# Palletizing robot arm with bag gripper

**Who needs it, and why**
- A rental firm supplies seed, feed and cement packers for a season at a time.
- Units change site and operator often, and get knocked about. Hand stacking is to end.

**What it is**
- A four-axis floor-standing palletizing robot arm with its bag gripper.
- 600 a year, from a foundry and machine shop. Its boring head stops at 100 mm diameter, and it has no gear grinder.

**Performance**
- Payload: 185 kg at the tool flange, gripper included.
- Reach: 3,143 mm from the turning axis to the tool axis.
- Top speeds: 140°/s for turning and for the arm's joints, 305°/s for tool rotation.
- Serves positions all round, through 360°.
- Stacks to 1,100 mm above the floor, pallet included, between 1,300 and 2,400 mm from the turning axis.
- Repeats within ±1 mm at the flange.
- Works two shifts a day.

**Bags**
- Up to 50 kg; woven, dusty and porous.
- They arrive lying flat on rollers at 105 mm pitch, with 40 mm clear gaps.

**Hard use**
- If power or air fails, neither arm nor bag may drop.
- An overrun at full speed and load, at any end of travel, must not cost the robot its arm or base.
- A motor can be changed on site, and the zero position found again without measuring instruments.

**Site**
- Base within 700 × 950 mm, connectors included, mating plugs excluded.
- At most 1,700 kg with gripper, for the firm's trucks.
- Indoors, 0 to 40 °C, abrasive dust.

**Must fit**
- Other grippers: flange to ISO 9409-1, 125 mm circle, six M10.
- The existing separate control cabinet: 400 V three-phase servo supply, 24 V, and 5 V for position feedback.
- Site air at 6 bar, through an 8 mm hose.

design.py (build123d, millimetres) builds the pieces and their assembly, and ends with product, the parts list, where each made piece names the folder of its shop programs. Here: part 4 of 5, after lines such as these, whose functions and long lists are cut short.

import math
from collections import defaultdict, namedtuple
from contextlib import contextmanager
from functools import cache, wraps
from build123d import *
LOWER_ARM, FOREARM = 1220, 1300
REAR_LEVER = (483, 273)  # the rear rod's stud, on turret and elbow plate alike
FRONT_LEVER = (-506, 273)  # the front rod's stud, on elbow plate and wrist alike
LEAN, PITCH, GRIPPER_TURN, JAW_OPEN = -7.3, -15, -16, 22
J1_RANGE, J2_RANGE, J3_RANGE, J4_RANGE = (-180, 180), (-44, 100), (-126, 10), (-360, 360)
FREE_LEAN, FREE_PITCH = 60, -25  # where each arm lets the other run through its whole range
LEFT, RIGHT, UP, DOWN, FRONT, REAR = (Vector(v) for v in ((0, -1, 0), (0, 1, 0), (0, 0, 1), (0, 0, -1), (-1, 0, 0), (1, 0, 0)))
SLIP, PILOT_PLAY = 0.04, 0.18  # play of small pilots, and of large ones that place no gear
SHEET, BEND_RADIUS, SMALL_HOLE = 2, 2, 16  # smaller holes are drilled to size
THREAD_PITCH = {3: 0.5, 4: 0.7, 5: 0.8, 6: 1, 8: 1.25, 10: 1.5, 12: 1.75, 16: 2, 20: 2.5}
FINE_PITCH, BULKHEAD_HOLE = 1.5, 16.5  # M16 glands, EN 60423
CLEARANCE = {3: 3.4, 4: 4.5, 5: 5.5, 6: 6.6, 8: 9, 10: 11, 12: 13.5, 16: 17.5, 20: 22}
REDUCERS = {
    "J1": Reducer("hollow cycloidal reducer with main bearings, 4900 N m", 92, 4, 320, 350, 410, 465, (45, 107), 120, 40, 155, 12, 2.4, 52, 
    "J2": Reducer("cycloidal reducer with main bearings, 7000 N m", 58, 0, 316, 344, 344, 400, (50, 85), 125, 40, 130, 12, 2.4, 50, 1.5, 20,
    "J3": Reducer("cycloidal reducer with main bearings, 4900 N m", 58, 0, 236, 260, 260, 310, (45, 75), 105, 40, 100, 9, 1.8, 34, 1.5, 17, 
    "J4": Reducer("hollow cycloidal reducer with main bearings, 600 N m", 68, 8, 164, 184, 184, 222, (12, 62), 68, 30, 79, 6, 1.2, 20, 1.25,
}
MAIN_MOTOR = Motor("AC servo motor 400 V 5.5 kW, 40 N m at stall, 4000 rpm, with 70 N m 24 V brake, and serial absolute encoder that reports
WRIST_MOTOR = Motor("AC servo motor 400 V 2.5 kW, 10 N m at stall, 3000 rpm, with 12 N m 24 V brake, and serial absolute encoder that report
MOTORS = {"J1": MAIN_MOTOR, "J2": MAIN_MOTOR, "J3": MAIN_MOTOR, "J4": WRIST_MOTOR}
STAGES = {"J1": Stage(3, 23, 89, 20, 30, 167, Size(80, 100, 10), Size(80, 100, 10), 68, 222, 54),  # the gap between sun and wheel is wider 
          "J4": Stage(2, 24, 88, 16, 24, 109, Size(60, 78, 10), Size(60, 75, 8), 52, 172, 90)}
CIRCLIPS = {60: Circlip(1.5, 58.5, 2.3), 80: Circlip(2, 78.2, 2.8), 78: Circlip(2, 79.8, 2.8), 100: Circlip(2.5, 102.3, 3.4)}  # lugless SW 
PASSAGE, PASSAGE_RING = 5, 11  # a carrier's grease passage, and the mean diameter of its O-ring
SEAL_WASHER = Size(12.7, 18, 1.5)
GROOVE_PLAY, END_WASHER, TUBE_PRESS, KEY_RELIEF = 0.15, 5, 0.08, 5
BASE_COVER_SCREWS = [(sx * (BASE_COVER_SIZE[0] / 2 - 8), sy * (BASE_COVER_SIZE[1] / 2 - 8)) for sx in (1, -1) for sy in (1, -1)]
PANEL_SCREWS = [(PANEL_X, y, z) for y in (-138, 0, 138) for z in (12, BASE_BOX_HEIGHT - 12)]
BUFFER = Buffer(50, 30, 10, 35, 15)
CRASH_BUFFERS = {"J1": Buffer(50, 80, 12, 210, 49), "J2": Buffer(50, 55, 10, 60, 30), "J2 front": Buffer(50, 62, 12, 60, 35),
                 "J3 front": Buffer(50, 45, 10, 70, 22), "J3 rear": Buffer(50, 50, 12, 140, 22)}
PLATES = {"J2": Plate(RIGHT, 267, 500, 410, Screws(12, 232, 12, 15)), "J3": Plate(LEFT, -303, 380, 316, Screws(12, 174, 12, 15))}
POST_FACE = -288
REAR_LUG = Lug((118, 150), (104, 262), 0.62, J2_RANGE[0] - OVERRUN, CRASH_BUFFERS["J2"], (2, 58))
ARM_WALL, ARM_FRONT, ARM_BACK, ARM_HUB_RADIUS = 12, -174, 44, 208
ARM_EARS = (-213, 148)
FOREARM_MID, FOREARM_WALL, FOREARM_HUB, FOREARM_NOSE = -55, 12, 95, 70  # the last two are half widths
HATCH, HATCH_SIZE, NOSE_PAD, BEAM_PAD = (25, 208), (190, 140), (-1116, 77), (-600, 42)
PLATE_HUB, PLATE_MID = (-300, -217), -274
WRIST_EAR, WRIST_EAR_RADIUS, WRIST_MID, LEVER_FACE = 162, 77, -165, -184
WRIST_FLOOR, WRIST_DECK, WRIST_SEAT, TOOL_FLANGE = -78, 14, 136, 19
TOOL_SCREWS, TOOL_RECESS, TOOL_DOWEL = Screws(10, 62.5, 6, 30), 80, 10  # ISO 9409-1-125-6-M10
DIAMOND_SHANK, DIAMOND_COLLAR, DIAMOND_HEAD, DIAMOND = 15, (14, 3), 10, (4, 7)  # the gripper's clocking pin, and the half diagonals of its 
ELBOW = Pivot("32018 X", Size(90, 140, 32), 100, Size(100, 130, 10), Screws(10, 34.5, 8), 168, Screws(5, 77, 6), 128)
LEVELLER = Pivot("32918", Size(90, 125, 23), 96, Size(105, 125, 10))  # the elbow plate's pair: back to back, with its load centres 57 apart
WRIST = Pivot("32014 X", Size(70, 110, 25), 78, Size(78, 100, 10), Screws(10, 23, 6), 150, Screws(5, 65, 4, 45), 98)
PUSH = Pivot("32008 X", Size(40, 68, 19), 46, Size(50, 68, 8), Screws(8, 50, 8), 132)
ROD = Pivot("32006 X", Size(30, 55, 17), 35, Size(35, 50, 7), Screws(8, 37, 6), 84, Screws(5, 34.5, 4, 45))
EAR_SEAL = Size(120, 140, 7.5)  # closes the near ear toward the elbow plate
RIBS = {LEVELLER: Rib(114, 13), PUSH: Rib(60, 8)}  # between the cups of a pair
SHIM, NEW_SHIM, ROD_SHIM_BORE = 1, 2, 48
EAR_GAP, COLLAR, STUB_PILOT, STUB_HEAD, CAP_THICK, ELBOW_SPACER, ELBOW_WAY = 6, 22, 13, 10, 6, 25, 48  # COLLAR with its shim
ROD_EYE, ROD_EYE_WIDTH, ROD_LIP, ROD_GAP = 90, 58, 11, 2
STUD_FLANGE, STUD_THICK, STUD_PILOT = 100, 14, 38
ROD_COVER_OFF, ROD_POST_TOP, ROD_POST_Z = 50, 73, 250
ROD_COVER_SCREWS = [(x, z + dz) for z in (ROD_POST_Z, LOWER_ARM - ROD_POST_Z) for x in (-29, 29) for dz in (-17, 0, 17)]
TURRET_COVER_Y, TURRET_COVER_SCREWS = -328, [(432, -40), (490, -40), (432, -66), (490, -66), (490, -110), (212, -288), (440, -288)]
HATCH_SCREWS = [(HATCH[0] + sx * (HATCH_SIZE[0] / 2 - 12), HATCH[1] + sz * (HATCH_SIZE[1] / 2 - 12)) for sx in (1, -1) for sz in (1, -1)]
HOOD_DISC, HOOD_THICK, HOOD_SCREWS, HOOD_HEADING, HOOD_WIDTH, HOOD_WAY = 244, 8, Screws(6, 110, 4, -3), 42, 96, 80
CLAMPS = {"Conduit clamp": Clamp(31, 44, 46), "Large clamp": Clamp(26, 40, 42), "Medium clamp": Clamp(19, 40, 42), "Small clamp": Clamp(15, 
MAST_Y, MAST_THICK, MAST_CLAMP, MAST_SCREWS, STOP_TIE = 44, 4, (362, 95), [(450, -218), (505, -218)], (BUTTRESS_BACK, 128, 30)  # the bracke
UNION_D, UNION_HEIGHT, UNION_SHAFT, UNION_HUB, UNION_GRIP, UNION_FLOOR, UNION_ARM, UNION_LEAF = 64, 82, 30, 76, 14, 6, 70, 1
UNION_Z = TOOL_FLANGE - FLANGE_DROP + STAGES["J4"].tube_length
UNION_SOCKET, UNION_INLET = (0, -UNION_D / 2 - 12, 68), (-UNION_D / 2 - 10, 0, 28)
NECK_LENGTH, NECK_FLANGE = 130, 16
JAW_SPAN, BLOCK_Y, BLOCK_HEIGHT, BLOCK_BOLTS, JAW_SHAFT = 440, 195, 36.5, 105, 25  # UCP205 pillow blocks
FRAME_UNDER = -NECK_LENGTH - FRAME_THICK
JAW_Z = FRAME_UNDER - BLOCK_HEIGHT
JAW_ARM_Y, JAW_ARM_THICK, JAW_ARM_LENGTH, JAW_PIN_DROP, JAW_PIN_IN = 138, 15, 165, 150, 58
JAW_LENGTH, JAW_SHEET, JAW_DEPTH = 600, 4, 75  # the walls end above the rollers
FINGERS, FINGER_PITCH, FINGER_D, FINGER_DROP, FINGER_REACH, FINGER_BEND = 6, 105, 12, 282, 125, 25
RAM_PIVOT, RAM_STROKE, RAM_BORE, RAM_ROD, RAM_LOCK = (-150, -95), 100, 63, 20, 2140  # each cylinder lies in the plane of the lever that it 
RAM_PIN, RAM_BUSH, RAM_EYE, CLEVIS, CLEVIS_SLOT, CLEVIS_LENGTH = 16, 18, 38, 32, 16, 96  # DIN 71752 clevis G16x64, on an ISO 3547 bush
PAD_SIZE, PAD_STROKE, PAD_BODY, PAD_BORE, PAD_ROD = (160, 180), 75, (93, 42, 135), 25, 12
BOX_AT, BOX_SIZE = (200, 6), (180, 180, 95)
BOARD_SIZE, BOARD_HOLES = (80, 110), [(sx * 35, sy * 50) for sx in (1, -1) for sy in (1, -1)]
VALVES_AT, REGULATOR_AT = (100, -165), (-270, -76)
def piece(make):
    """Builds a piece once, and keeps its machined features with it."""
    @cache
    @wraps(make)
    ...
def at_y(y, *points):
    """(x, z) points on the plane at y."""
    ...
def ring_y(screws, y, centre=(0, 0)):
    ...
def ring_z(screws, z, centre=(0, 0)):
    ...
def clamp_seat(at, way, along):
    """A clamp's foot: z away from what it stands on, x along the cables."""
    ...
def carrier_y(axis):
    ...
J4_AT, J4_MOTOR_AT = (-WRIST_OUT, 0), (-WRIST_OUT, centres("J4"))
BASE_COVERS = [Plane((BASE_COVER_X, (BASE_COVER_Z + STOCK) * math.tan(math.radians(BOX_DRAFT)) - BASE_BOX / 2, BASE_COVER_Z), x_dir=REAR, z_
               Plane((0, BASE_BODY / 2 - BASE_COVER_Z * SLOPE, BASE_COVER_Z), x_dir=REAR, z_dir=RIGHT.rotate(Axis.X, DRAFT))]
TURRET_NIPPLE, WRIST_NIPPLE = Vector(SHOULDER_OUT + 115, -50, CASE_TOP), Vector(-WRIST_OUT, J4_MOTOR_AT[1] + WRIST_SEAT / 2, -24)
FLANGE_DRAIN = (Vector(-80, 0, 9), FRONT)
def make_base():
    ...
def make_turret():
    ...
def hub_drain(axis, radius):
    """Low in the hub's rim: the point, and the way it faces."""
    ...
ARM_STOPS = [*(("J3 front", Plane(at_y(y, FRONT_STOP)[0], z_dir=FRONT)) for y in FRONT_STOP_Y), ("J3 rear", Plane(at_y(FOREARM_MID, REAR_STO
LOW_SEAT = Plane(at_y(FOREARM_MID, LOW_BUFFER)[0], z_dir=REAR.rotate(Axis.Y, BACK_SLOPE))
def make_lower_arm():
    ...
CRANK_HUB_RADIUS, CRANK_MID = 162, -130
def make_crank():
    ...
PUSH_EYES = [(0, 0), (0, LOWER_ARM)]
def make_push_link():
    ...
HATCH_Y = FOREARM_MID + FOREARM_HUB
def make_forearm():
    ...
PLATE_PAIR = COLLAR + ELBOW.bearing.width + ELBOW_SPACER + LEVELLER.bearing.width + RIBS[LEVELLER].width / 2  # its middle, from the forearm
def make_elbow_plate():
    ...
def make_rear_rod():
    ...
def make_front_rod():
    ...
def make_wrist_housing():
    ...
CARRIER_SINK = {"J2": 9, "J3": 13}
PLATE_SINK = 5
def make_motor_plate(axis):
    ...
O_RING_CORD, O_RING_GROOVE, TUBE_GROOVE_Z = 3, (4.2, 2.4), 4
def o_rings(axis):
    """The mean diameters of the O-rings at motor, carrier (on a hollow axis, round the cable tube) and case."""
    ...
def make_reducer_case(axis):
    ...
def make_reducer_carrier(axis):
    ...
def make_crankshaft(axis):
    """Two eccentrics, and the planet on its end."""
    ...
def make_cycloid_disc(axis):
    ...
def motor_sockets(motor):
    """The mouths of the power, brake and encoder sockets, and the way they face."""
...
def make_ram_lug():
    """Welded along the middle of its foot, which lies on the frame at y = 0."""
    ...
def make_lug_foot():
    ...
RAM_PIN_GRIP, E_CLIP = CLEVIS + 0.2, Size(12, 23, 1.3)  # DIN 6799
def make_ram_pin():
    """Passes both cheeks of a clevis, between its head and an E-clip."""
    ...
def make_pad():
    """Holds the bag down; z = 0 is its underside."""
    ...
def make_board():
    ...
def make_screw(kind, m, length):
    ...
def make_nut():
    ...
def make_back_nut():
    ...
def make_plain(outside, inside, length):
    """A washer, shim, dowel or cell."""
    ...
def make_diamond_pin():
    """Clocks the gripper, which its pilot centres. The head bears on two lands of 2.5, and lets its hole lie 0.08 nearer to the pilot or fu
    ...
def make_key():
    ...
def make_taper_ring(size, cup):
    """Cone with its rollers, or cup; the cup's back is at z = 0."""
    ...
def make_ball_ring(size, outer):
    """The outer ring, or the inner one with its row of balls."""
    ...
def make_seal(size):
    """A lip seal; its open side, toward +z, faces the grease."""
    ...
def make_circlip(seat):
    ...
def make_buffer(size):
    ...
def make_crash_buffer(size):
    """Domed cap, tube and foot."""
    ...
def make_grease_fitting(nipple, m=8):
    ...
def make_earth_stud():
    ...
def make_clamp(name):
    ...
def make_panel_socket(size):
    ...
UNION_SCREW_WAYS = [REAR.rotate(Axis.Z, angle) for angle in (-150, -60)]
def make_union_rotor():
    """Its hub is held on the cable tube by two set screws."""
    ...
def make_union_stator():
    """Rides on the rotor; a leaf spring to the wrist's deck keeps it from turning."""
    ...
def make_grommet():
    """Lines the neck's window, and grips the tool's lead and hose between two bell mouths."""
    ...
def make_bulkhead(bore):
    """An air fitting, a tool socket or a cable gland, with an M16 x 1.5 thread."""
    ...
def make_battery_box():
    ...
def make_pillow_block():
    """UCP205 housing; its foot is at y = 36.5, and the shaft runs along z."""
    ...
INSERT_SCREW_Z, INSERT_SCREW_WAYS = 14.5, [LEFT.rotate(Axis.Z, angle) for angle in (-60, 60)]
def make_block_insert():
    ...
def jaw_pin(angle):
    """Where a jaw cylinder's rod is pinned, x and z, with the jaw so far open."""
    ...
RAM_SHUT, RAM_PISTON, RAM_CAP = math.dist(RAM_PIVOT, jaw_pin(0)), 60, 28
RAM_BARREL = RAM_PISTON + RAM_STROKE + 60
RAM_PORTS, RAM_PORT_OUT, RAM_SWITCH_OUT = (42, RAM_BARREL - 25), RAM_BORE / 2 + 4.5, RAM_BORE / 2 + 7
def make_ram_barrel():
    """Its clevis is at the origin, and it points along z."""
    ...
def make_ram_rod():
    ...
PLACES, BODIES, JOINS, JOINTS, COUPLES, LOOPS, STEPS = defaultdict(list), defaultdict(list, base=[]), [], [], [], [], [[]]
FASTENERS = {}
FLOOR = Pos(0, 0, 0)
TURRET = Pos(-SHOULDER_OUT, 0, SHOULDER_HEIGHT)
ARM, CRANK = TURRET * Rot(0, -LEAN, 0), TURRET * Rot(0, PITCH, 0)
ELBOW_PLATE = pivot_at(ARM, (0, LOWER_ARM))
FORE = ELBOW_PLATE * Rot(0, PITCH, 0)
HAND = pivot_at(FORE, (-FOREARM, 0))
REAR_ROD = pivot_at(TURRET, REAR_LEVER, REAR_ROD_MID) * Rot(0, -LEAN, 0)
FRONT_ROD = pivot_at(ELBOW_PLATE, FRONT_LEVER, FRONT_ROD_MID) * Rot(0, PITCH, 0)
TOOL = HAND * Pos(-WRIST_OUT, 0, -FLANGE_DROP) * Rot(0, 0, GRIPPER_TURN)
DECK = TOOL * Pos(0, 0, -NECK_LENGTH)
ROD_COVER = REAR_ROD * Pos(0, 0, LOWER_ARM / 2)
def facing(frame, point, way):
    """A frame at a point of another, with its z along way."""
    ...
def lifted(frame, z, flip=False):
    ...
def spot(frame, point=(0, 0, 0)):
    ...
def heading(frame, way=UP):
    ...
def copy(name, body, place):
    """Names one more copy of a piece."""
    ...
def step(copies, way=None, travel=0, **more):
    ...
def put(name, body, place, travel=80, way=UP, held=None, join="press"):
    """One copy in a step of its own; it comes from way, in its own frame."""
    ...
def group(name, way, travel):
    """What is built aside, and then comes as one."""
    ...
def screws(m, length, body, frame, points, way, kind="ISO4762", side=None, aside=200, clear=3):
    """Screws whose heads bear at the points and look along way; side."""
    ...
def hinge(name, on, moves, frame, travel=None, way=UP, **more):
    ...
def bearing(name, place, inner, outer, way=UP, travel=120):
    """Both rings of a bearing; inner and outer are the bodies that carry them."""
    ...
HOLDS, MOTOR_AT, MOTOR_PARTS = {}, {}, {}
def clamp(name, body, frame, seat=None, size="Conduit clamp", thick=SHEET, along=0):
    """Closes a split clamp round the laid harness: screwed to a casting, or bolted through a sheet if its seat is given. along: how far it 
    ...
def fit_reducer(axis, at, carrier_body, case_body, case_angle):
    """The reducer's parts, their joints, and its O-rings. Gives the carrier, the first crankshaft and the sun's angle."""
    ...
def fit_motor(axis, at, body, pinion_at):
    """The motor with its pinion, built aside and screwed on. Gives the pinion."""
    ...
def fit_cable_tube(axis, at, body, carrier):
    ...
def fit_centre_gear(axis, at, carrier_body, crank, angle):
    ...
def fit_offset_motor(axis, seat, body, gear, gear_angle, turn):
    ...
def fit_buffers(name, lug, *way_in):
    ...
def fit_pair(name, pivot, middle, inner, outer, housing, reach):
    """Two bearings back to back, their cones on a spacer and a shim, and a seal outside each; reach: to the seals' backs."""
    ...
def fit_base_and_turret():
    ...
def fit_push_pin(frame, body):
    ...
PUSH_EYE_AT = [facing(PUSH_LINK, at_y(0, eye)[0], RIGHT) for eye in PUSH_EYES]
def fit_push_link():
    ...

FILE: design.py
def fit_shoulder(axis, name, body, frame, angle, travel, radius):
    """A link between the cheeks; reducer, plate and motor follow through the cheek's bore."""
    unit, plate = REDUCERS[axis], PLATES[axis]
    at, face = facing(TURRET, (0, carrier_y(axis), 0), -plate.way), facing(TURRET, (0, plate.face, 0), plate.way)
    with group(body, heading(TURRET if axis == "J3" else frame), 500):
        link = put(name, body, frame)
        put("Drain plug", body, facing(frame, *hub_drain(axis, radius)), 20)
        if axis == "J3":
            fit_push_link()
    hinge(axis, "turret", body, lifted(at, 60), [end - angle for end in travel], after={"J2": FREE_LEAN - LEAN} if axis == "J3" else {"J3": FREE_PITCH - PITCH})
    with group(f"{axis} reducer", heading(face), 200):
        _, crank, sun = fit_reducer(axis, at, "turret", body, angle)
    screws(12, unit.flange_z[1] - unit.flange_z[0] + 20, body, at * Rot(0, 0, angle), ring_z(unit.case_screws, unit.flange_z[0]), DOWN)
    put(f"{axis} motor plate", "turret", face, 40)
    screws(12, 35, "turret", face, ring_z(plate.screws, -3 - PLATE_SINK), UP)
    screws(unit.carrier_screws.m, 45 if axis == "J2" else 35, "turret", face, ring_z(unit.carrier_screws, -CARRIER_SINK[axis]), UP)
    put("Grease nipple", "turret", face * Pos(-unit.port, 0), 20)
    seat = face * Rot(0, 0, 180 * (axis == "J2"))  # sockets down
    pinion = fit_motor(axis, seat, "turret", face * Rot(0, 0, -sun))
    COUPLES.append({"follows": f"{axis} rotor", "drive": f"{axis} crankshaft 1", "ratio": unit.planet / unit.sun, "between": [pinion, crank]})
    return link


def fit_cap(name, pivot, body, face):
    put(name, body, face, 30)
    screws(5, 16, body, face, ring_z(pivot.cap_screws, CAP_THICK), UP, "ISO10642")


def fit_ear(name, side, body, housing):
    """Collar, seal, shim and bearing in one ear of a fork; side is on the forearm's face. Gives the cone."""
    put(f"{name} collar", "forearm", side, 130)
    put(f"{name} seal", body, lifted(side, EAR_GAP), 130, held=housing)
    put(f"{name} shim", "forearm", lifted(side, COLLAR - SHIM), 130)
    cone, cup = bearing(f"{name} bearing", lifted(side, COLLAR), "forearm", body)
    JOINS.append([cup, housing, "press"])
    return cone


def fit_stub(name, pivot, side, length, long=False):
    put(name, "forearm", side, 200)
    screws(10, length, "forearm", side, ring_z(pivot.screws, stub_length(pivot, long) - STUB_HEAD), UP)


def fit_elbow(lower_arm):
    step([copy("Forearm", "forearm", FORE)], [0, 0, 1], 300)
    fit_push_pin(FORE, "forearm")
    hinge("push link", "crank", "push link", PUSH_EYE_AT[0])
    LOOPS.append({"between": ["push link", "forearm"], "at": spot(PUSH_EYE_AT[1]), "axis": [0, 1, 0]})
    hinge("elbow", "lower arm", "forearm", facing(FORE, (0, FOREARM_MID, 0), RIGHT))
    far, near = (facing(FORE, (0, FOREARM_MID + way.Y * FOREARM_HUB, 0), way) for way in (RIGHT, LEFT))
    fit_ear("Elbow", far, "lower arm", lower_arm)
    fit_stub("Elbow stub", ELBOW, far, 90)
    fit_cap("Elbow cap", ELBOW, "lower arm", facing(ARM, (0, ARM_EARS[1], LOWER_ARM), RIGHT))
    fit_ear("Elbow", near, "lower arm", lower_arm)
    outside = lifted(near, COLLAR + ELBOW.bearing.width)
    put("Ear seal", "lower arm", lifted(outside, EAR_SEAL.width + 1, True), 30, DOWN, lower_arm)
    put("Elbow spacer", "forearm", outside, 40)
    middle = lifted(near, PLATE_PAIR, True)
    with group("elbow plate", [0, -1, 0], 60):
        plate = put("Elbow plate", "elbow plate", ELBOW_PLATE)
        fit_pair("Elbow plate", LEVELLER, middle, "forearm", "elbow plate", plate, (PLATE_HUB[1] - PLATE_HUB[0]) / 2 - 1)
    hinge("elbow plate", "forearm", "elbow plate", middle)
    fit_stub("Elbow shaft", ELBOW, near, 170, True)


def fit_stud(body, frame, centre, y, through=False):
    """A rod's stud with its screws."""
    face = facing(frame, at_y(y, centre)[0], RIGHT if through else LEFT)
    put("Front stud" if through else "Stud", body, face, 110, DOWN if through else UP)
    screws(8, 20, body, frame, ring_y(ROD.screws, y + 8 - STUD_THICK, centre), LEFT)


def rod_seat(frame, eye, way):
    """On the floor of the bearings' seat in a rod's eye."""
    return facing(frame, at_y(way.Y * (ROD_LIP - ROD_EYE_WIDTH / 2), eye)[0], way)


def fill_eye(rod, body, seat, stud_body):
    put("Rod seal", body, lifted(seat, -ROD.seal.width - 1), 70, held=rod)
    for place, way in ((seat, UP), (lifted(seat, 2 * ROD.bearing.width, True), DOWN)):
        JOINS.append([bearing("Rod bearing", place, stud_body, body, way, 70)[1], rod, "press"])


def close_eye(body, seat, stud_body):
    end = 2 * ROD.bearing.width
    put("Stud washer", stud_body, lifted(seat, end), 30)
    screws(10, 25, stud_body, seat, [(0, 0, end + END_WASHER)], UP)
    put("Rod shim", body, lifted(seat, end), 30)
    fit_cap("Rod cap", ROD, body, lifted(seat, ROD_EYE_WIDTH - ROD_LIP))


def fit_rear_rod():
    ends = [(rod_seat(REAR_ROD, eye, LEFT), body) for eye, body in zip(PUSH_EYES, ("turret", "elbow plate"))]
    fit_stud("turret", TURRET, REAR_LEVER, POST_FACE)
    fit_stud("elbow plate", ELBOW_PLATE, REAR_LEVER, POST_FACE)
    with group("rear rod", [0, -1, 0], 80):
        rod = put("Rear rod", "rear rod", REAR_ROD)
        for end in ends:
            fill_eye(rod, "rear rod", *end)
    for end in ends:
        close_eye("rear rod", *end)
    hinge("rear rod", "turret", "rear rod", lifted(ends[0][0], ROD.bearing.width))
    LOOPS.append({"between": ["rear rod", "elbow plate"], "at": spot(lifted(ends[1][0], ROD.bearing.width)), "axis": [0, 1, 0]})


def fit_wrist():
    unit, at = REDUCERS["J4"], lifted(TOOL, TOOL_FLANGE)
    ends = [(rod_seat(FRONT_ROD, (0, 0), RIGHT), "elbow plate"), (rod_seat(FRONT_ROD, (-FOREARM, 0), LEFT), "wrist")]
    hinge("wrist", "forearm", "wrist", facing(HAND, (0, FOREARM_MID, 0), RIGHT))
    hinge("J4", "wrist", "flange", lifted(at, 38), [end - GRIPPER_TURN for end in J4_RANGE])
    housing = put("Wrist housing", "wrist", HAND, 200, FRONT)
    for way in (RIGHT, LEFT):
        side = facing(FORE, (-FOREARM, FOREARM_MID + way.Y * FOREARM_NOSE, 0), way)
        fit_ear("Wrist", side, "wrist", housing)
        fit_stub("Wrist stub", WRIST, side, 80)
        fit_cap("Wrist cap", WRIST, "wrist", facing(HAND, (0, FOREARM_MID + way.Y * WRIST_EAR, 0), way))
    with group("J4 reducer", [0, 0, -1], 150):
        carrier, crank, sun = fit_reducer("J4", at, "flange", "wrist", -GRIPPER_TURN)
        fit_cable_tube("J4", at, "flange", carrier)
        gear = fit_centre_gear("J4", at, "flange", crank, sun)
    screws(8, 65, "wrist", HAND, ring_z(unit.case_screws, WRIST_FLOOR - unit.flange_z[1] + unit.flange_z[0], J4_AT), DOWN)
    put("J4 tube seal", "wrist", lifted(HAND * Pos(*J4_AT), WRIST_DECK, True), 30, DOWN, housing)
    put("Tool flange", "flange", TOOL, 30, DOWN)
    screws(8, 20, "flange", TOOL, ring_z(unit.carrier_screws, 11), DOWN)
    put("Drain plug", "flange", facing(TOOL, *FLANGE_DRAIN), 20)
    put("Grease nipple", "wrist", facing(HAND, WRIST_NIPPLE, RIGHT), 20)
    fit_offset_motor("J4", HAND * Pos(*J4_MOTOR_AT, WRIST_DECK), "wrist", gear, sun + GRIPPER_TURN, -90)
    # The front rod slides onto the wrist's stud, and swings down behind the elbow plate.
    with group("front rod", [0, 0, 1], 150):
        rod = put("Front rod", "front rod", FRONT_ROD)
        for end in ends:
            fill_eye(rod, "front rod", *end)
    rod_step = STEPS[-1].pop()
    fit_stud("wrist", HAND, FRONT_LEVER, LEVER_FACE)
    STEPS[-1].append({**rod_step, "from": [0, -1, 0], "travel": 80, "turn": {"at": spot(ends[1][0]), "axis": [0, 1, 0], "angle": -12}})
    fit_stud("elbow plate", ELBOW_PLATE, FRONT_LEVER, PLATE_HUB[0], True)
    for end in ends:
        close_eye("front rod", *end)
    hinge("front rod", "elbow plate", "front rod", lifted(ends[0][0], ROD.bearing.width))
    LOOPS.append({"between": ["front rod", "wrist"], "at": spot(lifted(ends[1][0], ROD.bearing.width)), "axis": [0, 1, 0]})


RAM_OUT = math.dist(RAM_PIVOT, jaw_pin(JAW_OPEN)) - RAM_SHUT
RAM_AT = {}
BOX = DECK * Pos(*BOX_AT)


def fit_ram_pin(eye, body):
    head = lifted(eye, CLEVIS / 2, True)
    pin = put("Cylinder pin", body, head, 45, DOWN)
    put("E-clip", body, lifted(head, RAM_PIN_GRIP), 25, FRONT, pin, "snap")


def fit_jaw(k):
    """One jaw with its shaft, blocks and cylinder; the second is the first turned half round."""
    half, jaw, barrel, rod = TOOL * Rot(0, 0, 180 * (k - 1)), f"jaw {k}", f"jaw cylinder {k}", f"jaw piston {k}"
    swing = half * Pos(JAW_SPAN / 2, 0, JAW_Z) * Rot(0, -JAW_OPEN, 0)
    axle = swing * Plane((0, 0, 0), x_dir=UP, z_dir=RIGHT).location
    with group(jaw, [0, 0, -1], 120):
        plate = put("Jaw plate", jaw, swing)
        for name, y in (("Jaw lever", -JAW_ARM_Y), ("Jaw arm", JAW_ARM_Y)):
            put("Jaw gusset", jaw, swing * Pos(0, y + GUSSET_THICK / 2), 70, REAR, plate, "weld")
            put(name, jaw, lifted(axle, y - JAW_ARM_THICK / 2), 40, REAR, plate, "weld")
        for y in FINGER_Y:
            put("Finger", jaw, swing * Pos(JAW_WALL + FINGER_D / 2, y), 150, REAR, plate, "weld")
        with group(f"jaw shaft {k}", heading(axle), 460):
            put("Jaw shaft", jaw, axle)
            for y in (-JAW_ARM_Y, JAW_ARM_Y):
                put("Key", jaw, axle * Plane((JAW_SHAFT / 2 - 4, 0, y), x_dir=UP, z_dir=REAR).location, 15)
        screws(6, 16, jaw, axle, [(0, JAW_SHAFT / 2 + 16, y) for y in (-JAW_ARM_Y, JAW_ARM_Y)], RIGHT, "ISO4026")
        for side in (1, -1):
            place = facing(half, (JAW_SPAN / 2, side * BLOCK_Y, JAW_Z), LEFT)
            step([copy("Pillow block", "flange", place), copy("Pillow block insert", jaw, place)], heading(half, RIGHT * side), 50)
            for way in INSERT_SCREW_WAYS:
                screws(6, 6, jaw, place, [way * (JAW_SHAFT / 2 + 6) + UP * INSERT_SCREW_Z], way, "ISO4026")
    for side in (RIGHT, LEFT):
        screws(10, 30, "flange", half, [(x, y, FRAME_UNDER - 15) for x, y in BLOCK_SCREWS if y * side.Y > 0], DOWN, side=side)
    pivot, pin = at_y(-JAW_ARM_Y, RAM_PIVOT, jaw_pin(JAW_OPEN))
    rear_eye, front_eye = (facing(half, p, LEFT) for p in (pivot, pin))
    put("Cylinder bush", jaw, lifted(front_eye, -JAW_ARM_THICK / 2), 30, held=f"Jaw lever-{k}")
    RAM_AT[k] = ram = half * Plane(pivot, x_dir=LEFT.cross(pin - pivot), z_dir=pin - pivot).location
    step([copy("Jaw cylinder", barrel, ram), copy("Jaw piston", rod, lifted(ram, RAM_OUT))], heading(ram, DOWN), 450)
    fit_ram_pin(front_eye, rod)
    stand = half * Pos(*LUG_AT, -NECK_LENGTH)
    with group(f"cylinder lug {k}", heading(ram, DOWN), 50):
        foot = put("Lug foot", "flange", stand)
        lug = put("Cylinder lug", "flange", facing(stand, (0, JAW_ARM_THICK / 2, 0), LEFT), 30, RIGHT, foot, "weld")
        put("Cylinder bush", "flange", lifted(rear_eye, -JAW_ARM_THICK / 2), 30, held=lug)
    for p in LUG_DOWELS:
        put("Dowel", "flange", stand * Pos(*p, -12), 35, held="Frame-1")
    screws(8, 30, "flange", stand, about((0, 0), LUG_SCREWS, JAW_ARM_THICK), UP)
    fit_ram_pin(rear_eye, barrel)
    hinge(jaw, "flange", jaw, axle, way=DOWN)
    hinge(barrel, "flange", barrel, ram, way=RIGHT)
    JOINTS.append({"name": rod, "type": "slide", "on": barrel, "moves": rod, "at": spot(ram, (0, 0, RAM_BARREL)), "axis": heading(ram), "range": [-RAM_OUT, RAM_STROKE - RAM_OUT]})
    LOOPS.append({"between": [rod, jaw], "at": spot(half, pin), "axis": heading(axle)})


def fit_on_frame(name, at, holes, foot=6):
    put(name, "flange", DECK * Pos(*at), 30)
    screws(5, 16, "flange", DECK, about(at, holes, foot), UP)


def fit_gripper():
    with group("neck", [0, 0, -1], 30):
        neck = put("Neck", "flange", TOOL)
        put("Diamond pin", "flange", TOOL * Pos(TOOL_SCREWS.radius, 0, -DIAMOND_SINK), 30, held=neck)
    for point in ring_z(TOOL_SCREWS, 0):
        screws(10, 30, "flange", TOOL, [point + DOWN * NECK_FLANGE], DOWN, side=point)
    hang = lifted(TOOL, FRAME_UNDER)
    with group("gripper frame", [0, 0, -1], 150):
        put("Frame", "flange", hang)
        step([copy("Pad cylinder", "flange", hang), copy("Pad piston", "pad", hang)], [0, 0, -1], 30)
        screws(8, 25, "flange", DECK, PAD_SCREWS, UP)
        step([copy("Tie mount", "flange", DECK * Pos(*p) * Rot(0, 0, turn)) for p, turn in zip(FRAME_TIES, TIE_TURNS)], [0, 0, 1], 20)
        fit_on_frame("Valve block", VALVES_AT, VALVE_SCREWS)
        fit_on_frame("Box", BOX_AT, BOX_SCREWS, BOX_WALL)
        step([copy("Gland" if k else "Tool socket", "flange", facing(BOX, (x, -BOX_SIZE[1] / 2, GLAND_Z), LEFT)) for k, x in enumerate(GLANDS)], heading(BOX, LEFT), 15)
        step([copy("Back nut", "flange", facing(BOX, (x, BOX_WALL - BOX_SIZE[1] / 2, GLAND_Z), RIGHT)) for x in GLANDS], heading(BOX, RIGHT), 10)
        put("Terminal board", "flange", BOX * Pos(BOARD_AT), 110)
        screws(3, 8, "flange", BOX, about(BOARD_AT, BOARD_HOLES, BOARD_AT[2] + 1.6), UP)
        for k in (1, 2):
            fit_jaw(k)
        fit_on_frame("Regulator", REGULATOR_AT, REGULATOR_SCREWS)
    screws(12, 30, "flange", TOOL, ring_z(TOOL_SCREWS, FRAME_UNDER), DOWN)
    pad = lifted(hang, -PAD_BODY[2] - 16 - JAW_SHEET)
    put("Pad", "pad", pad, 30, DOWN)
    screws(8, 16, "pad", pad, PAD_SCREWS, DOWN, "ISO7380")
    JOINTS.append({"name": "pad", "type": "slide", "on": "flange", "moves": "pad", "at": spot(hang, (0, 0, -PAD_BODY[2])), "axis": [0, 0, -1], "range": [0, PAD_STROKE]})


HOOD = facing(ELBOW_PLATE, (0, PLATE_HUB[0] - HOOD_THICK, 0), LEFT) * Rot(0, 0, HOOD_HEADING)
PANEL_FACE = lifted(PANEL.location, PANEL_THICK)
UNION = HAND * Pos(*J4_AT, UNION_Z)
UNION_ROTOR = UNION * Rot(0, 0, GRIPPER_TURN)
GROMMET = facing(TOOL, NECK_WINDOW_AT, LEFT)

def fit_harness_seats():
    """What must be there before the harness is laid."""
    fit_buffers("J2 crash buffer", REAR_LUG, [0, 0, 160], [0, 400, 0])
    for name, seat in ARM_STOPS:
        put(f"{name} crash buffer", "lower arm", ARM * seat.location, 50)
    put("Buffer", "lower arm", ARM * LOW_SEAT.location, 30)
    put("Tie mount", "turret", TURRET * clamp_seat(STOP_TIE, REAR, DOWN).location, 20)
    face = facing(ELBOW_PLATE, (0, PLATE_HUB[0], 0), LEFT)
    with group("hood", [0, -1, 0], 40):
        hood_disc = put("Hood disc", "elbow plate", face)
        cheeks = [put("Hood cheek", "elbow plate", HOOD * Pos(0, y), 30, held=hood_disc, join="weld") for y in (HOOD_WIDTH / 2, SHEET - HOOD_WIDTH / 2)]
        roof = put("Hood", "elbow plate", HOOD, 140)
        JOINS.extend([roof, cheek, "weld"] for cheek in cheeks)
    screws(6, 20, "elbow plate", face, ring_z(HOOD_SCREWS, HOOD_THICK), UP)
    step([copy("Rotary union", "wrist", UNION), copy("Rotary union rotor", "flange", UNION_ROTOR)], [0, 0, 1], 40)
    for way in UNION_SCREW_WAYS:
        screws(6, 6, "flange", UNION_ROTOR, [way * (STAGES["J4"].bearing.bore / 2 + 6) + DOWN * UNION_GRIP / 2], way, "ISO4026")
    screws(5, 12, "wrist", HAND, about(J4_AT, [(UNION_ARM, 0)], WRIST_DECK + UNION_LEAF), UP)


def fit_covers():
    """Clamps, covers and panel close over the laid harness."""
    for body, frame, names in (("wrist", HAND, ("post", "deck")), ("forearm", FORE, ("nose", "hump")), ("turret", TURRET, ("near", "far", "cheek"))):
        for name in names:
            clamp(name, body, frame)
    clamp("mast", "turret", TURRET, MAST_SEAT, "Large clamp", MAST_THICK, 200)
    clamp("hood", "elbow plate", HOOD, HOOD_SEAT)
    step([copy("Rod cover", "rear rod", ROD_COVER)], [0, -1, 0], 60)
    screws(6, 12, "rear rod", REAR_ROD, at_y(-ROD_POST_TOP - SHEET, *ROD_COVER_SCREWS), LEFT)
    for name, seat in zip(("rod foot", "rod head"), rod_cover_seats()):
        clamp(name, "rear rod", ROD_COVER, seat)
    put("Turret cover", "turret", TURRET, 80, LEFT)
    screws(6, 12, "turret", TURRET, at_y(TURRET_COVER_Y - SHEET, *TURRET_COVER_SCREWS), LEFT)
    clamp("cover", "turret", TURRET, turret_cover_seat())
    with group("panel", [1, 0, 0], 60):
        put("Connector panel", "base", PANEL.location)
        for name, size in PANEL_SOCKETS.items():
            put(f"Panel {name} socket", "base", PANEL_FACE * Pos(*size.at), 30)
            screws(4, 8, "base", PANEL_FACE, about(size.at, socket_screws(size), 4), UP)
        put("Air inlet", "base", PANEL_FACE * Pos(*AIR_INLET), 20)
        put("Back nut", "base", facing(PANEL.location, Vector(AIR_INLET), DOWN), 15)
        for at in EARTH_STUDS.values():
            put("Earth stud", "base", facing(PANEL.location, Vector(at), DOWN), 20)
            put("Lock nut M6", "base", PANEL_FACE * Pos(*at), 15)
        holder = PANEL_FACE * Pos(*BATTERY_AT)
        step([copy("Battery box", "base", holder), *[copy("Cell", "base", facing(holder, (x, y - 25, BATTERY_BOX[2] / 2), RIGHT)) for x, y in CELLS]], [1, 0, 0], 30)
        screws(4, 8, "base", holder, about((0, 0), BATTERY_SCREWS, 4), UP)
    screws(6, 12, "base", Pos(PANEL_THICK, 0, 0), PANEL_SCREWS, REAR)
    clamp("base", "base", FLOOR)
    for cover in BASE_COVERS:
        put("Base cover", "base", cover.location, 20)
        screws(5, 12, "base", cover.location, about((0, 0), BASE_COVER_SCREWS, SHEET), UP)
    put("Grommet", "flange", GROMMET, 25, held="Neck-1")
    put("Hatch", "forearm", facing(FORE, at_y(HATCH_Y, HATCH)[0], RIGHT), 30)
    screws(6, 12, "forearm", FORE, at_y(HATCH_Y + SHEET, *HATCH_SCREWS), RIGHT)
    put("Box lid", "flange", lifted(BOX, BOX_SIZE[2] - LID_THICK), 15)
    screws(4, 16, "flange", BOX, about((0, 0), LID_SCREWS, BOX_SIZE[2]), UP)


fit_base_and_turret()
fit_shoulder("J3", "Crank", "crank", CRANK, PITCH, J3_RANGE, CRANK_HUB_RADIUS)
fit_elbow(fit_shoulder("J2", "Lower arm", "lower arm", ARM, LEAN, J2_RANGE, ARM_HUB_RADIUS - 2))
fit_rear_rod()
fit_wrist()
fit_gripper()
fit_harness_seats()
fit_covers()


# ================================================================ wiring but for its loops
# The controller stands in a cabinet of its own; its stop circuit cuts the servo supply and lets the brakes fall in. Its rails at the panel:
#   servo, 400 V 3-phase, power socket: J1, J2, J3 18 A each (52 A peak) by sleeved single cores of 4 mm2; J4 5 A (15 A peak) by 1 mm2
#   brakes, 24 V, power socket: J1, J2, J3 1.2 A each by 2x0.5; J4 0.7 A by two more cores to its power plug
#   encoders, 5 V 0.3 A each and a serial pair, which also reports the winding's heat, signal socket: three twisted pairs in a screen each, with 6 V from the battery box
#   tool, 24 V 0.5 A, signal socket: screened 8x0.14 with a moulded M12 plug to the slip ring on J4, whose lead plugs into the gripper's box, for three valve outputs and three switch inputs
#   screens: each runs from its plug to a pin of its own in the signal socket, and from there to an earth stud of the panel
#   air, 6 bar: inlet, 8 mm hose, rotary union on J4, hose down its bore, regulator, valve block, 6 and 4 mm hoses, cylinders; without current the jaws shut and lock
# J1 twists the harness by 180 degrees over the 600 mm that lie along its axis, up to the mast: 300 degrees a metre, which its thickest cable, of 6.1, bears, and which shears the polyurethane hose by only 2%.
# The cabinet holds the breaker and the fuses of all rails; a fence with switched gates keeps people from the links.
ENDS, RUNS, WIRES, CABLES, PINS = {}, [], [], [], defaultdict(int)
INSERTS = {"40 A": ("power", 0), "wrist": ("power", 12), "brakes": ("power", 18), "PE": ("power", 26), "signal": ("signal", 0), "battery": ("battery", 0)}  # its socket, and the pins before it
SCREEN = ("SCREEN", "clear", 0)


def end(on, by, frame, at, out, **more):
    return {"on": on, "by": by, "at": spot(frame, at), "out": heading(frame, out), **more}


def pin(insert):
    PINS[insert] += 1
    return str(INSERTS[insert][1] + PINS[insert])


def cable(kind, d, insert, to, cores):
    """From the next free pins of a panel socket's insert; cores are (net, colour, amps)."""
    CABLES.append({"kind": kind, "d": d, "from": INSERTS[insert][0], "to": to, "cores": [[net, pin(insert), str(k), colour, amps] for k, (net, colour, amps) in enumerate(cores, 1)]})


def cores(size, insert, to, nets):
    """Single wires, which bear more twist than a cable of them."""
    WIRES.extend([net, f"{INSERTS[insert][0]}.{pin(insert)}", f"{to}.{k}", f"{size} {colour} PTFE flex 600 V", amps] for k, (net, colour, amps) in enumerate(nets, 1))


def sleeved(*run):
    return {"via": list(run), "cover": "sleeve"}


def via(frame, *points):
    return [spot(frame, p) for p in points]


def tie(k, d):
    mount = PLACES["Tie mount"][k - 1]
    return {"tie": f"Tie mount-{k}", "at": spot(mount, (0, 0, 8 + d / 2)), "along": heading(mount, REAR)}


def air_line(d, start, finish):
    return {"kind": f"PU hose {d}x{max(d - 2, 2.5)}", "d": d, "from": start, "to": finish}


def gland(k):
    place = PLACES["Gland"][k - 1]
    return {"by": f"Gland-{k}", "at": spot(place, (0, 0, 5.5)), "along": heading(place)}


for name, size in PANEL_SOCKETS.items():
    ENDS[name] = end("Connector panel-1", f"heavy-duty {size.contacts}", PANEL.location, (*size.at, -8), DOWN, drawn=f"Panel {name} socket-1", amps=size.amps)
for k, (name, at) in enumerate(EARTH_STUDS.items(), 1):
    ENDS[name] = end(f"Earth stud-{k}", "ring M6", PANEL.location, at, RIGHT, row=[-1, 0, 0])
ENDS["air"] = end("Air inlet-1", "fitting", PANEL_FACE, (*AIR_INLET, -9), DOWN)
ENDS["battery"] = end("Battery box-1", "lead", PANEL_FACE, BATTERY_AT, DOWN, row=[0, 0, 1], pitch=1.5)
ENDS["tool"] = end("Rotary union-1", "M12 12", UNION, UNION_SOCKET, LEFT, row=[0, 0, 1], exit=[-1, 0, 0])
ENDS["outlet"] = end("Rotary union-1", "fitting", UNION, UNION_INLET, FRONT)
for axis, at in MOTOR_AT.items():
    main, exit_way = axis != "J4", {"J1": [-1, 0, 0], "J4": [0, 0, 1]}.get(axis, [1, 0, 0])
    for name, (mouth, way) in motor_sockets(MOTORS[axis]).items():
        plug = {"power": "M23 4" if main else "M17 6", "brake": "M12 2", "encoder": "M12 8"}[name]
        ENDS[f"{axis} {name}"] = end(MOTOR_PARTS[axis][2 * (name == "encoder")], plug, at, mouth, way, row=list(Vector(heading(at, way)).cross(Vector(exit_way))) if way != UP else [1, 0, 0], **({"exit": exit_way} if way != UP else {}))
    phases = [(f"{axis} {phase}", colour, 18 if main else 5) for phase, colour in zip("UVW", ("brown", "black", "grey"))] + [("PE", "green-yellow", 0)]
    brake = [(f"{axis} brake{pole}", colour, 1.2 if main else 0.7) for pole, colour in (("+", "red"), ("-", "blue"))]
    if main:
        cores("4 mm2", "40 A", f"{axis} power", phases)
        cable("2x0.5 robot cable", 5, "brakes", f"{axis} brake", brake)
    else:
        cores("1 mm2", "wrist", f"{axis} power", phases + brake)
    cable("3x2x0.25 twisted-pair screened robot cable", 6.1, "signal", f"{axis} encoder",
          [(f"{axis} {net}", colour, amps) for net, colour, amps in (("5V", "red 0.34 mm2", 0.3), ("0V", "black 0.34 mm2", 0.3), ("REQ+", "green", 0.02), ("REQ-", "yellow", 0.02), ("6V", "pink", 0.01), ("6V return", "grey", 0.01))] + [SCREEN])
    WIRES += [[net, f"battery.{pin('battery')}", f"signal.{at_pin}", f"AWG24 {colour}", amps] for net, at_pin, _, colour, amps in CABLES[-1]["cores"][4:6]]
WIRES.append(["PE", f"power.{pin('PE')}", "earth.1", "4 mm2 green-yellow"])
TOOL_NETS = [("+24V", "brown", 0.2), ("GND", "blue", 0.2), ("RO1", "white", 0.05), ("RO2", "green", 0.05), ("RO3", "yellow", 0.05), ("RI1", "grey", 0.01), ("RI2", "pink", 0.01), ("RI3", "black", 0.01)]
cable("8x0.14 screened robot cable", 5.4, "signal", "tool", TOOL_NETS + [SCREEN])
WIRES += [[net, f"signal.{at_pin}", "screens.1", "AWG24 black"] for c in CABLES for net, at_pin, *_ in c["cores"] if net == SCREEN[0]]
CABLES.append(air_line(8, "air", "outlet"))

HOLDS.update({"split": tie(len(FRAME_TIES) + 1, CLAMPS["Large clamp"].bore), "J2 fan": {"at": [-190, 400, 470], "along": [-1, 0.3, 0.1]}, "J3 fan": {"at": [-255, -400, 420], "along": [-0.6, -0.6, 0.5]}})
RUNS += [["power", 176, "base"], ["signal", 176, "base"], ["air", 212, "base"], ["battery", 135, [450, 62, 100], "signal"], ["earth", 115, [460, -62, 95], "power"], sleeved("screens", 190, [452, -25, 62], "signal"),
         sleeved("base", 955, [170, 0, 45], [40, 0, 55], [0, 0, 150], [0, 0, 380], "mast"),
         sleeved("mast", 268, [-40, 75, 797], "split"),
         sleeved("split", 282, [-52, 145, 460], "far"),
         sleeved("split", 562, [-68, 105, 450], [-75, 0, 400], [-62, -130, 396], "near"),
         sleeved("far", 245, [-90, 340, 435], "J2 fan"), sleeved("J2 fan", 210, "J2 power"), ["J2 fan", 215, "J2 brake"], ["J2 fan", 285, "J2 encoder"],
         sleeved("far", 330, [-45, 305, 480], [-10, 280, 600], "J1 power"), ["far", 190, [0, 290, 455], "J1 brake"], ["far", 450, [-60, 315, 490], [-25, 255, 680], "J1 encoder"],
         sleeved("near", 155, [-65, -305, 380], "cheek", 180, [-205, -300, 360], [-240, -350, 385], "J3 fan"), sleeved("J3 fan", 205, "J3 power"), ["J3 fan", 180, "J3 brake"], ["J3 fan", 305, "J3 encoder"],
         sleeved("near", 330, *via(TURRET, (395, -303, -195), (455, -302, -120), (461, -305, -40)), "cover"),
         {"via": ["cover", 500, *via(TURRET, (487, -490, 222)), "rod foot"], "cover": "conduit 23"},
         sleeved("rod foot", 958, *via(REAR_ROD, (0, -52, 250), (2, -36, 400), (2, -36, 820), (0, -52, 970)), "rod head"),
         {"via": ["rod head", 560, *via(ELBOW_PLATE, (396, -469, 283)), "hood"], "cover": "conduit 23"},
         sleeved("hood", 690, *via(HOOD, (70, 0, 72), (2, 0, -10)), *via(FORE, (0, -150, 0), (35, -35, 55), (55, -55, 135)), "hump"),
         sleeved("hump", 1215, *via(FORE, (-90, -75, 240), (-330, -95, 195), (-900, -92, 50)), "nose"),
         sleeved("nose", 360, *via(HAND, (0, FOREARM_MID, 20)), "deck"),
         sleeved("deck", 230, *via(HAND, (-330, -45, 36)), "post"),
         sleeved("post", 205, *via(HAND, (-366, 68, 205)), "J4 power"), ["post", 315, *via(HAND, (-350, 35, 250), (-285, 80, 278)), "J4 encoder"],
         ["deck", 215, *via(HAND, (-325, -85, 62)), "tool"], ["deck", 205, *via(HAND, (-335, -40, 56)), "outlet"]]
TOOL_SOCKET, REGULATOR, VALVES = PLACES["Tool socket"][0], DECK * Pos(*REGULATOR_AT), DECK * Pos(*VALVES_AT)
HARNESSES = [{"name": "Arm", "after": "Rotary union-1", "ends": ENDS, "holds": HOLDS, "runs": RUNS, "wires": WIRES, "cables": CABLES},
             {"name": "Tool", "after": "@hood",
              "holds": {"pair": {"at": spot(UNION_ROTOR, (0, 10, -60)), "along": [0, 0, -1]}, "neck": {"by": "Grommet-1", "at": spot(GROMMET, (0, 0, -7)), "along": heading(GROMMET), "after": "Grommet-1"}, "tie": tie(1, 8)},
              "ends": {"rings": end("Rotary union rotor-1", "lead", UNION_ROTOR, (6, 10, 0), DOWN), "plug": end("Tool socket-1", "M12 8", TOOL_SOCKET, (0, 0, 20), UP, row=[0, 0, 1]),
                       "swivel": end("Rotary union rotor-1", "fitting", UNION_ROTOR, (-4, 10, 0), DOWN), "regulator": end("Regulator-1", "fitting", REGULATOR, (18, 9, 28), REAR)},
              "runs": [["rings", 62, "pair"], ["swivel", 62, "pair"], sleeved("pair", 248, *via(TOOL, (0, 10, -30)), "neck"), ["neck", 160, *via(DECK, (-40, -90, 38)), "tie", 140, "regulator"],
                       ["neck", 295, *via(DECK, (20, -140, 58), (95, -195, 64)), "plug"]],
              "cables": [{"kind": "8x0.14 cable", "d": 5.4, "from": "rings", "to": "plug", "cores": [[net, str(k), str(k), colour, amps] for k, (net, colour, amps) in enumerate(TOOL_NETS, 1)]},
                         air_line(8, "swivel", "regulator")]},
             {"name": "Box", "after": "@panel", "ends": {"socket": end("Tool socket-1", "lead", TOOL_SOCKET, (0, 0, -9), DOWN, row=[0, 0, 1], pitch=1.5), "board": {"board": "Terminal board-1", "ref": "J1"}},
              "runs": [["socket", 115, *via(BOX, (-32, -30, 62)), "board"]], "wires": [[net, f"socket.{k}", f"board.{k}", f"AWG24 {colour}", amps] for k, (net, colour, amps) in enumerate(TOOL_NETS, 1)]}]


def hose(name, start, finish, points, d):
    HARNESSES.append({"name": name, "ends": {"a": start, "b": finish}, "runs": [["a", *points, "b"]], "cables": [air_line(d, "a", "b")]})


def valve_port(x, side):
    return end("Valve block-1", "fitting", VALVES, (x, 28 * side.Y, 14), side)


def board_lead(name, k, far, points, nets):
    """A cable from the terminal board through gland k."""
    return {"name": name, "after": "@panel", "ends": {"board": {"board": "Terminal board-1", "ref": f"J{k + 1}", "fitted_in_place": True, "keyed": "label"}, "far": far}, "holds": {"gland": gland(k)},
            "runs": [["board", 122, *via(BOX, (GLANDS[k] / 2 + 10, -30, 60)), "gland", *points, "far"]],
            "cables": [{"kind": f"{len(nets)}x0.25 cable", "d": 4.8, "from": "board", "to": "far",
                        "cores": [[net, str(n), str(n), colour, 0.15] for n, (net, colour) in enumerate(zip(nets, ("brown", "blue", "black", "white", "grey", "pink")), 1)]}]}


def ram_port(k, z):
    return end(f"Jaw cylinder-{k}", "fitting", RAM_AT[k], (0, RAM_PORT_OUT, z), RIGHT)


def switch_lead(k, through, points):
    return board_lead(f"Jaw {k}", through, end(f"Jaw cylinder-{k}", "lead", RAM_AT[k], (RAM_SWITCH_OUT, 0, 80), REAR), points, ("+24V_SW", "GND", f"RI{k}"))


hose("Supply hose", end("Regulator-1", "fitting", REGULATOR, (18, -9, 14), REAR), end("Valve block-1", "fitting", VALVES, (-36, 18, 16), FRONT), [178, "tie", 165], 8)
HARNESSES[-1]["holds"] = {"tie": tie(6, 8)}
for x, z, length in zip((17, 27), RAM_PORTS, (325, 275)):
    hose(f"Jaw 1 hose {z}", valve_port(x, LEFT), ram_port(1, z), [length, *via(VALVES, (x - 30, -75, 5)), *via(RAM_AT[1], (10, 85, z + 15))], 6)
for x, z, length in ((-27, -22, 150), (-17, -125, 225)):
    hose(f"Pad hose {-z}", valve_port(x, RIGHT), end("Pad cylinder-1", "fitting", TOOL, (x + 47, -PAD_BODY[1] / 2, FRAME_UNDER + z), LEFT), [length, *via(DECK, (HOSE_HOLE[0] + x + 27, HOSE_HOLE[1] - 3, -8))], 4)
HARNESSES.append(board_lead("Valves", 1, end("Valve block-1", "lead", VALVES, (31, -20, 37), REAR), [125], ("RO1", "RO2", "RO3", "GND", "+24V_SW", "RI3")))
HARNESSES.append(switch_lead(1, 3, [165, *via(DECK, (250, -170, 30)), "tie", 315, *via(DECK, (60, -212, 36)), *via(RAM_AT[1], (85, 10, 90))]))
HARNESSES[-1]["holds"]["tie"] = tie(4, 4.8)
FAR_JAW = switch_lead(2, 2, [220, *via(DECK, (185, -145, 22), (125, -112, 12)), "first", 98, "second", 175, *via(RAM_AT[2], (75, -15, 80))])
FAR_JAW["holds"].update(first=tie(2, 12), second=tie(3, 12), third=tie(5, 10))
FAR_JAW["runs"].append(["second", 205, *via(DECK, (20, 120, 22)), "third"])
for x, z, length, loop in zip((-5, 5), RAM_PORTS, (190, 190), ((62, 250, 14), (0, 255, -30))):
    FAR_JAW["ends"].update({f"valve {z}": valve_port(x, RIGHT), f"port {z}": ram_port(2, z)})
    FAR_JAW["runs"] += [[f"valve {z}", 81, "first"], ["third", length, *via(DECK, loop), f"port {z}"]]
    FAR_JAW["cables"].append(air_line(6, f"valve {z}", f"port {z}"))
HARNESSES.append(FAR_JAW)


# ================================================================ list of pieces
YELLOW, DARK_GREY, BLACK_PAINT, BLACKENED = "#e8b81a paint", "#3a3c3e paint", "#161616 paint", "blackened steel"
GREY_IRON, DUCTILE, CAST_ALUMINIUM, ALUMINIUM = "cast iron", "ductile iron", "aluminium A356", "aluminium 6061-T6"  # the foundry solution-treats and ages A356 to T6
SHAFT_STEEL, GEAR_STEEL, C45, MILD, SHEET_STEEL, STAINLESS = "alloy steel 42CrMo4", "case-hardening steel 16MnCr5", "steel C45", "mild steel S235", "steel DC01", "stainless steel 304"
WEAR_STEEL = "wear steel 450 HB"
SPRINGY = {"material": "spring steel", "flexible": True}
PIECES = {}  # name: (function, its sizes, what product says of it)


def made(name, material, finish, make, *sizes):
    PIECES[name] = (make, sizes, {"folder": name.lower().replace(" ", "_"), "material": material, "finish": finish})


def bought(name, what, finish, grams, make, *sizes, **more):
    PIECES[name] = (make, sizes, {"bought": what, "finish": finish, **({"grams": grams} if grams else {}), **more})


def shape(name):
    make, sizes, _ = PIECES[name]
    return make(*sizes)


def threads(name):
    ends = lambda c: {"from": list(c.at), "to": list(Vector(c.at) - Vector(c.way) * (10 if c.kind == "port" else c.depth))}
    return [{"male": "male" in c.kind, "d": c.d, "pitch": FINE_PITCH if "fine" in c.kind else THREAD_PITCH[c.d], **ends(c)} for c in shape(name).cuts if {"tap", "port", "male"} & set(c.kind.split())]


@piece
def make_o_ring(mean):
    with BuildPart() as ring:
        Torus(mean / 2, O_RING_CORD / 2)
    return ring.part


made("Base", DUCTILE, DARK_GREY, make_base)
made("Turret", DUCTILE, YELLOW, make_turret)
made("Lower arm", DUCTILE, YELLOW, make_lower_arm)
made("Crank", DUCTILE, YELLOW, make_crank)
made("Push link", DUCTILE, YELLOW, make_push_link)
made("Forearm", CAST_ALUMINIUM, YELLOW, make_forearm)
made("Elbow plate", CAST_ALUMINIUM, YELLOW, make_elbow_plate)
made("Rear rod", DUCTILE, YELLOW, make_rear_rod)
made("Front rod", DUCTILE, YELLOW, make_front_rod)
made("Wrist housing", CAST_ALUMINIUM, YELLOW, make_wrist_housing)
made("Tool flange", C45, BLACKENED, make_tool_flange)
made("Elbow shaft", SHAFT_STEEL, BLACKENED, make_stub_shaft, ELBOW, True)
made("Elbow spacer", C45, BLACKENED, make_elbow_spacer)
made("Stop dog", SHAFT_STEEL, YELLOW, make_dog)
made("Swinging stop", WEAR_STEEL, DARK_GREY, make_swing)
made("Swing pin", C45, BLACKENED, make_swing_pin)
made("Base cover", SHEET_STEEL, DARK_GREY, make_base_cover)
made("Cable mast", MILD, YELLOW, make_cable_mast)
made("Stud", SHAFT_STEEL, BLACKENED, make_stud)
made("Front stud", SHAFT_STEEL, BLACKENED, make_stud, True)
made("Stud washer", C45, BLACKENED, make_ring, ROD.land, CLEARANCE[10], END_WASHER)
made("Rod cap", C45, BLACKENED, make_cap, ROD)
made("Push pin", SHAFT_STEEL, BLACKENED, make_push_pin)
made("Push sleeve", SHAFT_STEEL, BLACKENED, make_push_sleeve)
made("Hood disc", MILD, YELLOW, make_hood_disc)
made("Hood", SHEET_STEEL, YELLOW, make_hood)
made("Hood cheek", SHEET_STEEL, YELLOW, make_hood_cheek)
made("Rod cover", SHEET_STEEL, YELLOW, make_rod_cover)
made("Turret cover", SHEET_STEEL, YELLOW, make_turret_cover)
made("Hatch", SHEET_STEEL, YELLOW, make_hatch)
made("Connector panel", MILD, DARK_GREY, make_panel)
made("Neck", ALUMINIUM, BLACK_PAINT, make_neck)
made("Frame", ALUMINIUM, "#4a4a44 paint", make_frame)
made("Jaw shaft", C45, BLACKENED, make_jaw_shaft)
made("Jaw arm", MILD, "#4a4a44 paint", make_jaw_arm)
made("Jaw lever", MILD, "#4a4a44 paint", make_jaw_arm, True)
made("Jaw gusset", MILD, "#4a4a44 paint", make_jaw_gusset)
made("Jaw plate", MILD, "#4a4a44 paint", make_jaw_plate)
made("Finger", STAINLESS, "stainless steel", make_finger)
made("Cylinder lug", MILD, "#4a4a44 paint", make_ram_lug)
made("Lug foot", MILD, "#4a4a44 paint", make_lug_foot)
made("Cylinder pin", C45, BLACKENED, make_ram_pin)
made("Pad", MILD, "#4a4a44 paint", make_pad)
made("Terminal board", "FR4", "green", make_board)
for title, pivot in (("Elbow", ELBOW), ("Wrist", WRIST)):
    made(f"{title} stub", SHAFT_STEEL, BLACKENED, make_stub_shaft, pivot)
    made(f"{title} collar", C45, BLACKENED, make_collar, pivot)
    made(f"{title} cap", ALUMINIUM, BLACK_PAINT, make_cap, pivot)
for title, pivot in (("Elbow plate", LEVELLER), ("Push link", PUSH)):
    made(f"{title} cone spacer", C45, BLACKENED, make_ring, pivot.land, pivot.bearing.bore + 0.1, RIBS[pivot].width - SHIM)
for title, pivot, grams in (("Elbow", ELBOW, 1750), ("Elbow plate", LEVELLER, 830), ("Wrist", WRIST, 840), ("Push link", PUSH, 270), ("Rod", ROD, 170)):
    for ring, share in (("inner", 0.62), ("outer", 0.38)):
        bought(f"{title} bearing {ring} ring", "tapered roller bearing {} {}x{}x{}".format(pivot.number, *pivot.bearing), "steel", round(grams * share), make_taper_ring, pivot.bearing, ring == "outer")
    bought(f"{title} seal", "shaft seal {}x{}x{} NBR".format(*pivot.seal), "black rubber", pivot.seal.bore // 2, make_seal, pivot.seal, material="rubber NBR")
    inside, outside = (ROD_SHIM_BORE, ROD.bearing.outside) if pivot == ROD else (pivot.bearing.bore, pivot.land)
    bought(f"{title} shim", f"laminated steel shim ring {inside}x{outside}x{NEW_SHIM}, leaves of 0.025, peeled to about {SHIM}", "steel", round(0.0062 * (outside ** 2 - inside ** 2)), make_plain, outside - 0.1, inside + 0.1, SHIM)
for axis, kilograms in (("J1", (62, 43, 1.9, 8.8)), ("J2", (31, 46, 2.1, 6.2)), ("J3", (16, 21, 1.0, 3.1)), ("J4", (7.3, 6.6, 0.2, 1.3))):
    for (part, make), kg in zip((("reducer case", make_reducer_case), ("carrier", make_reducer_carrier), ("crankshaft", make_crankshaft), ("cycloid disc", make_cycloid_disc)), kilograms):
        bought(f"{axis} {part}", REDUCERS[axis].name, BLACKENED if make in (make_reducer_case, make_reducer_carrier) else "steel", round(1000 * kg), make, axis)
    for part, mean in zip(("Wrist motor" if axis == "J4" else "Main motor", f"{axis} carrier", f"{axis} case"), o_rings(axis)):
        bought(f"{part} O-ring", f"ORING {mean - O_RING_CORD:g}x{O_RING_CORD}", "black rubber", None, make_o_ring, mean, material="rubber NBR")
    made(f"{axis} pinion", GEAR_STEEL, "steel", make_pinion, axis)
for axis in PLATES:
    made(f"{axis} motor plate", GREY_IRON, YELLOW, make_motor_plate, axis)

for (axis, stage), number, grams in zip(STAGES.items(), (6816, 6812), (150, 105)):
    made(f"{axis} centre gear", GEAR_STEEL, "steel", make_centre_gear, axis)
    made(f"{axis} cable tube", C45, BLACKENED, make_cable_tube, axis)
    made(f"{axis} pinion washer", C45, BLACKENED, make_ring, MOTORS[axis].shaft + 13, CLEARANCE[MOTORS[axis].end_thread], END_WASHER)
    for ring in ("inner", "outer"):
        bought(f"{axis} gear bearing {ring} ring", "ball bearing {} {}x{}x{}".format(number, *stage.bearing), "steel", grams // 2, make_ball_ring, stage.bearing, ring == "outer")
    bought(f"{axis} tube seal", "shaft seal {}x{}x{} NBR".format(*stage.seal), "black rubber", 35, make_seal, stage.seal, material="rubber NBR")
    bought(f"{axis} tube circlip", f"lugless circlip for shafts SW {stage.bearing.bore}x{CIRCLIPS[stage.bearing.bore].thick}", BLACKENED, stage.bearing.bore // 9, make_circlip, stage.bearing.bore, **SPRINGY)
    bought(f"{axis} gear circlip", f"lugless circlip for bores SB {stage.bearing.outside}x{CIRCLIPS[stage.bearing.outside].thick}", BLACKENED, stage.bearing.outside // 6, make_circlip, stage.bearing.outside, **SPRINGY)
for title, motor in (("Main", MAIN_MOTOR), ("Wrist", WRIST_MOTOR)):
    for part, finish, share, make in (("", BLACK_PAINT, 700, make_motor), (" rotor", "steel", 280, make_rotor), (" encoder", "#c8202c plastic", 20, make_encoder)):
        bought(f"{title} motor{part}", motor.name, finish, motor.kg * share, make, motor)
for title, size in CLAMPS.items():
    bought(title, f"split twin-screw cable clamp, {size.bore} mm", "black plastic", 2 * size.height, make_clamp, title, material="PP")
for title, (kind, m, length) in FASTENERS.items():
    bought(title, f"{kind} M{m}x{length}", BLACKENED, None, make_screw, kind, m, length)
JAW_CYLINDER, PAD_CYLINDER = f"air cylinder {RAM_BORE} x {RAM_STROKE} with {RAM_LOCK} N end lock, rod extension, a clevis at each end and 24 V PNP switch", f"guided air cylinder {PAD_BORE} x {PAD_STROKE}"
ROTARY_UNION = "rotary air union for 8 mm hose with 8-way slip ring 2 A, IP65, with M12 socket, potted lead and spring torque arm"
ENCLOSURE, BATTERY = "ABS enclosure {}x{}x{} IP65".format(*BOX_SIZE), "encoder battery box 6 V with lid, resettable fuse and four alkaline C cells"
bought("Ear seal", "shaft seal {}x{}x{} NBR".format(*EAR_SEAL), "black rubber", 45, make_seal, EAR_SEAL, material="rubber NBR")
bought("Passage O-ring", f"ORING {PASSAGE_RING - O_RING_CORD}x{O_RING_CORD}", "black rubber", None, make_o_ring, PASSAGE_RING, material="rubber NBR")
bought("Seal washer", "bonded steel seal washer {}x{}x{}".format(*SEAL_WASHER), "zinc steel", 1, make_plain, SEAL_WASHER.outside, SEAL_WASHER.bore, SEAL_WASHER.width)
bought("Lock nut M6", "ISO7040 M6", "zinc steel", None, make_nut)
bought("Back nut", "gland lock nut M16x1.5", "nickel", 6, make_back_nut)
bought("Dowel", "ISO2338 10x24", "steel", None, make_plain, TOOL_DOWEL, 0, 24)
bought("Diamond pin", f"diamond locating pin {TOOL_DOWEL}x{DIAMOND_SHANK + DIAMOND_HEAD} with collar, hardened and ground, head {TOOL_DOWEL - SLIP:g}", "steel", 15, make_diamond_pin)
bought("Key", f"parallel key DIN 6885 A 8x7x{KEY_LENGTH}", "steel", 9, make_key)
bought("Buffer", "solid polyurethane buffer {0}x{1}, 92 Shore A, {3} kN, with M{2} stud".format(*BUFFER), "black rubber", 95, make_buffer, BUFFER, material="TPU")
for (axis, size), grams in zip(CRASH_BUFFERS.items(), (520, 230, 260, 220, 310)):
    bought(f"{axis} crash buffer", "crash buffer {0}x{1}, steel tube with polyurethane cap, {3} kN over {4} mm, with M{2} stud".format(*size), BLACK_PAINT, grams, make_crash_buffer, size)
bought("Grease nipple", "grease nipple DIN 71412 M8", "zinc steel", 7, make_grease_fitting, True)
bought("Drain plug", "screw plug M8", BLACKENED, 6, make_grease_fitting, False)
bought("J1 drain plug", "screw plug M16", BLACKENED, 24, make_grease_fitting, False, 16)
for title, size in PANEL_SOCKETS.items():
    bought(f"Panel {title} socket", f"heavy-duty bulkhead socket, {size.name}", "#8c9094 paint", round(2.2 * size.pitch, -1), make_panel_socket, size)
bought("Earth stud", "earthing screw M6x12 with toothed lock washer", "zinc steel", 6, make_earth_stud)
bought("Air inlet", "bulkhead push-in fitting M16x1.5 for 8 mm hose", "nickel", 30, make_bulkhead, 6)
bought("Rotary union", ROTARY_UNION, BLACK_PAINT, 480, make_union_stator)
bought("Rotary union rotor", ROTARY_UNION, "aluminium", 330, make_union_rotor)
bought("Grommet", f"split rubber cable grommet for a {NECK_WINDOW} mm hole", "black rubber", 18, make_grommet, material="rubber NBR")
bought("Tool socket", "M12 panel socket IP67, 8 pins, with potted leads and M16x1.5 thread", "nickel", 22, make_bulkhead, 8)
bought("Gland", "cable gland M16x1.5", "black plastic", 8, make_bulkhead, 5.4, material="PA6")
bought("Battery box", BATTERY, "black plastic", 90, make_battery_box, material="ABS")
bought("Cell", BATTERY, "nickel", 68, make_plain, 26.2, 0, 50)
bought("Pillow block", "pillow block bearing UCP205", "#33372f paint", 610, make_pillow_block)
bought("Pillow block insert", "pillow block bearing UCP205", "steel", 200, make_block_insert)
bought("Jaw cylinder", JAW_CYLINDER, "stainless steel", 1250, make_ram_barrel)
bought("Jaw piston", JAW_CYLINDER, "chrome", 1150, make_ram_rod)
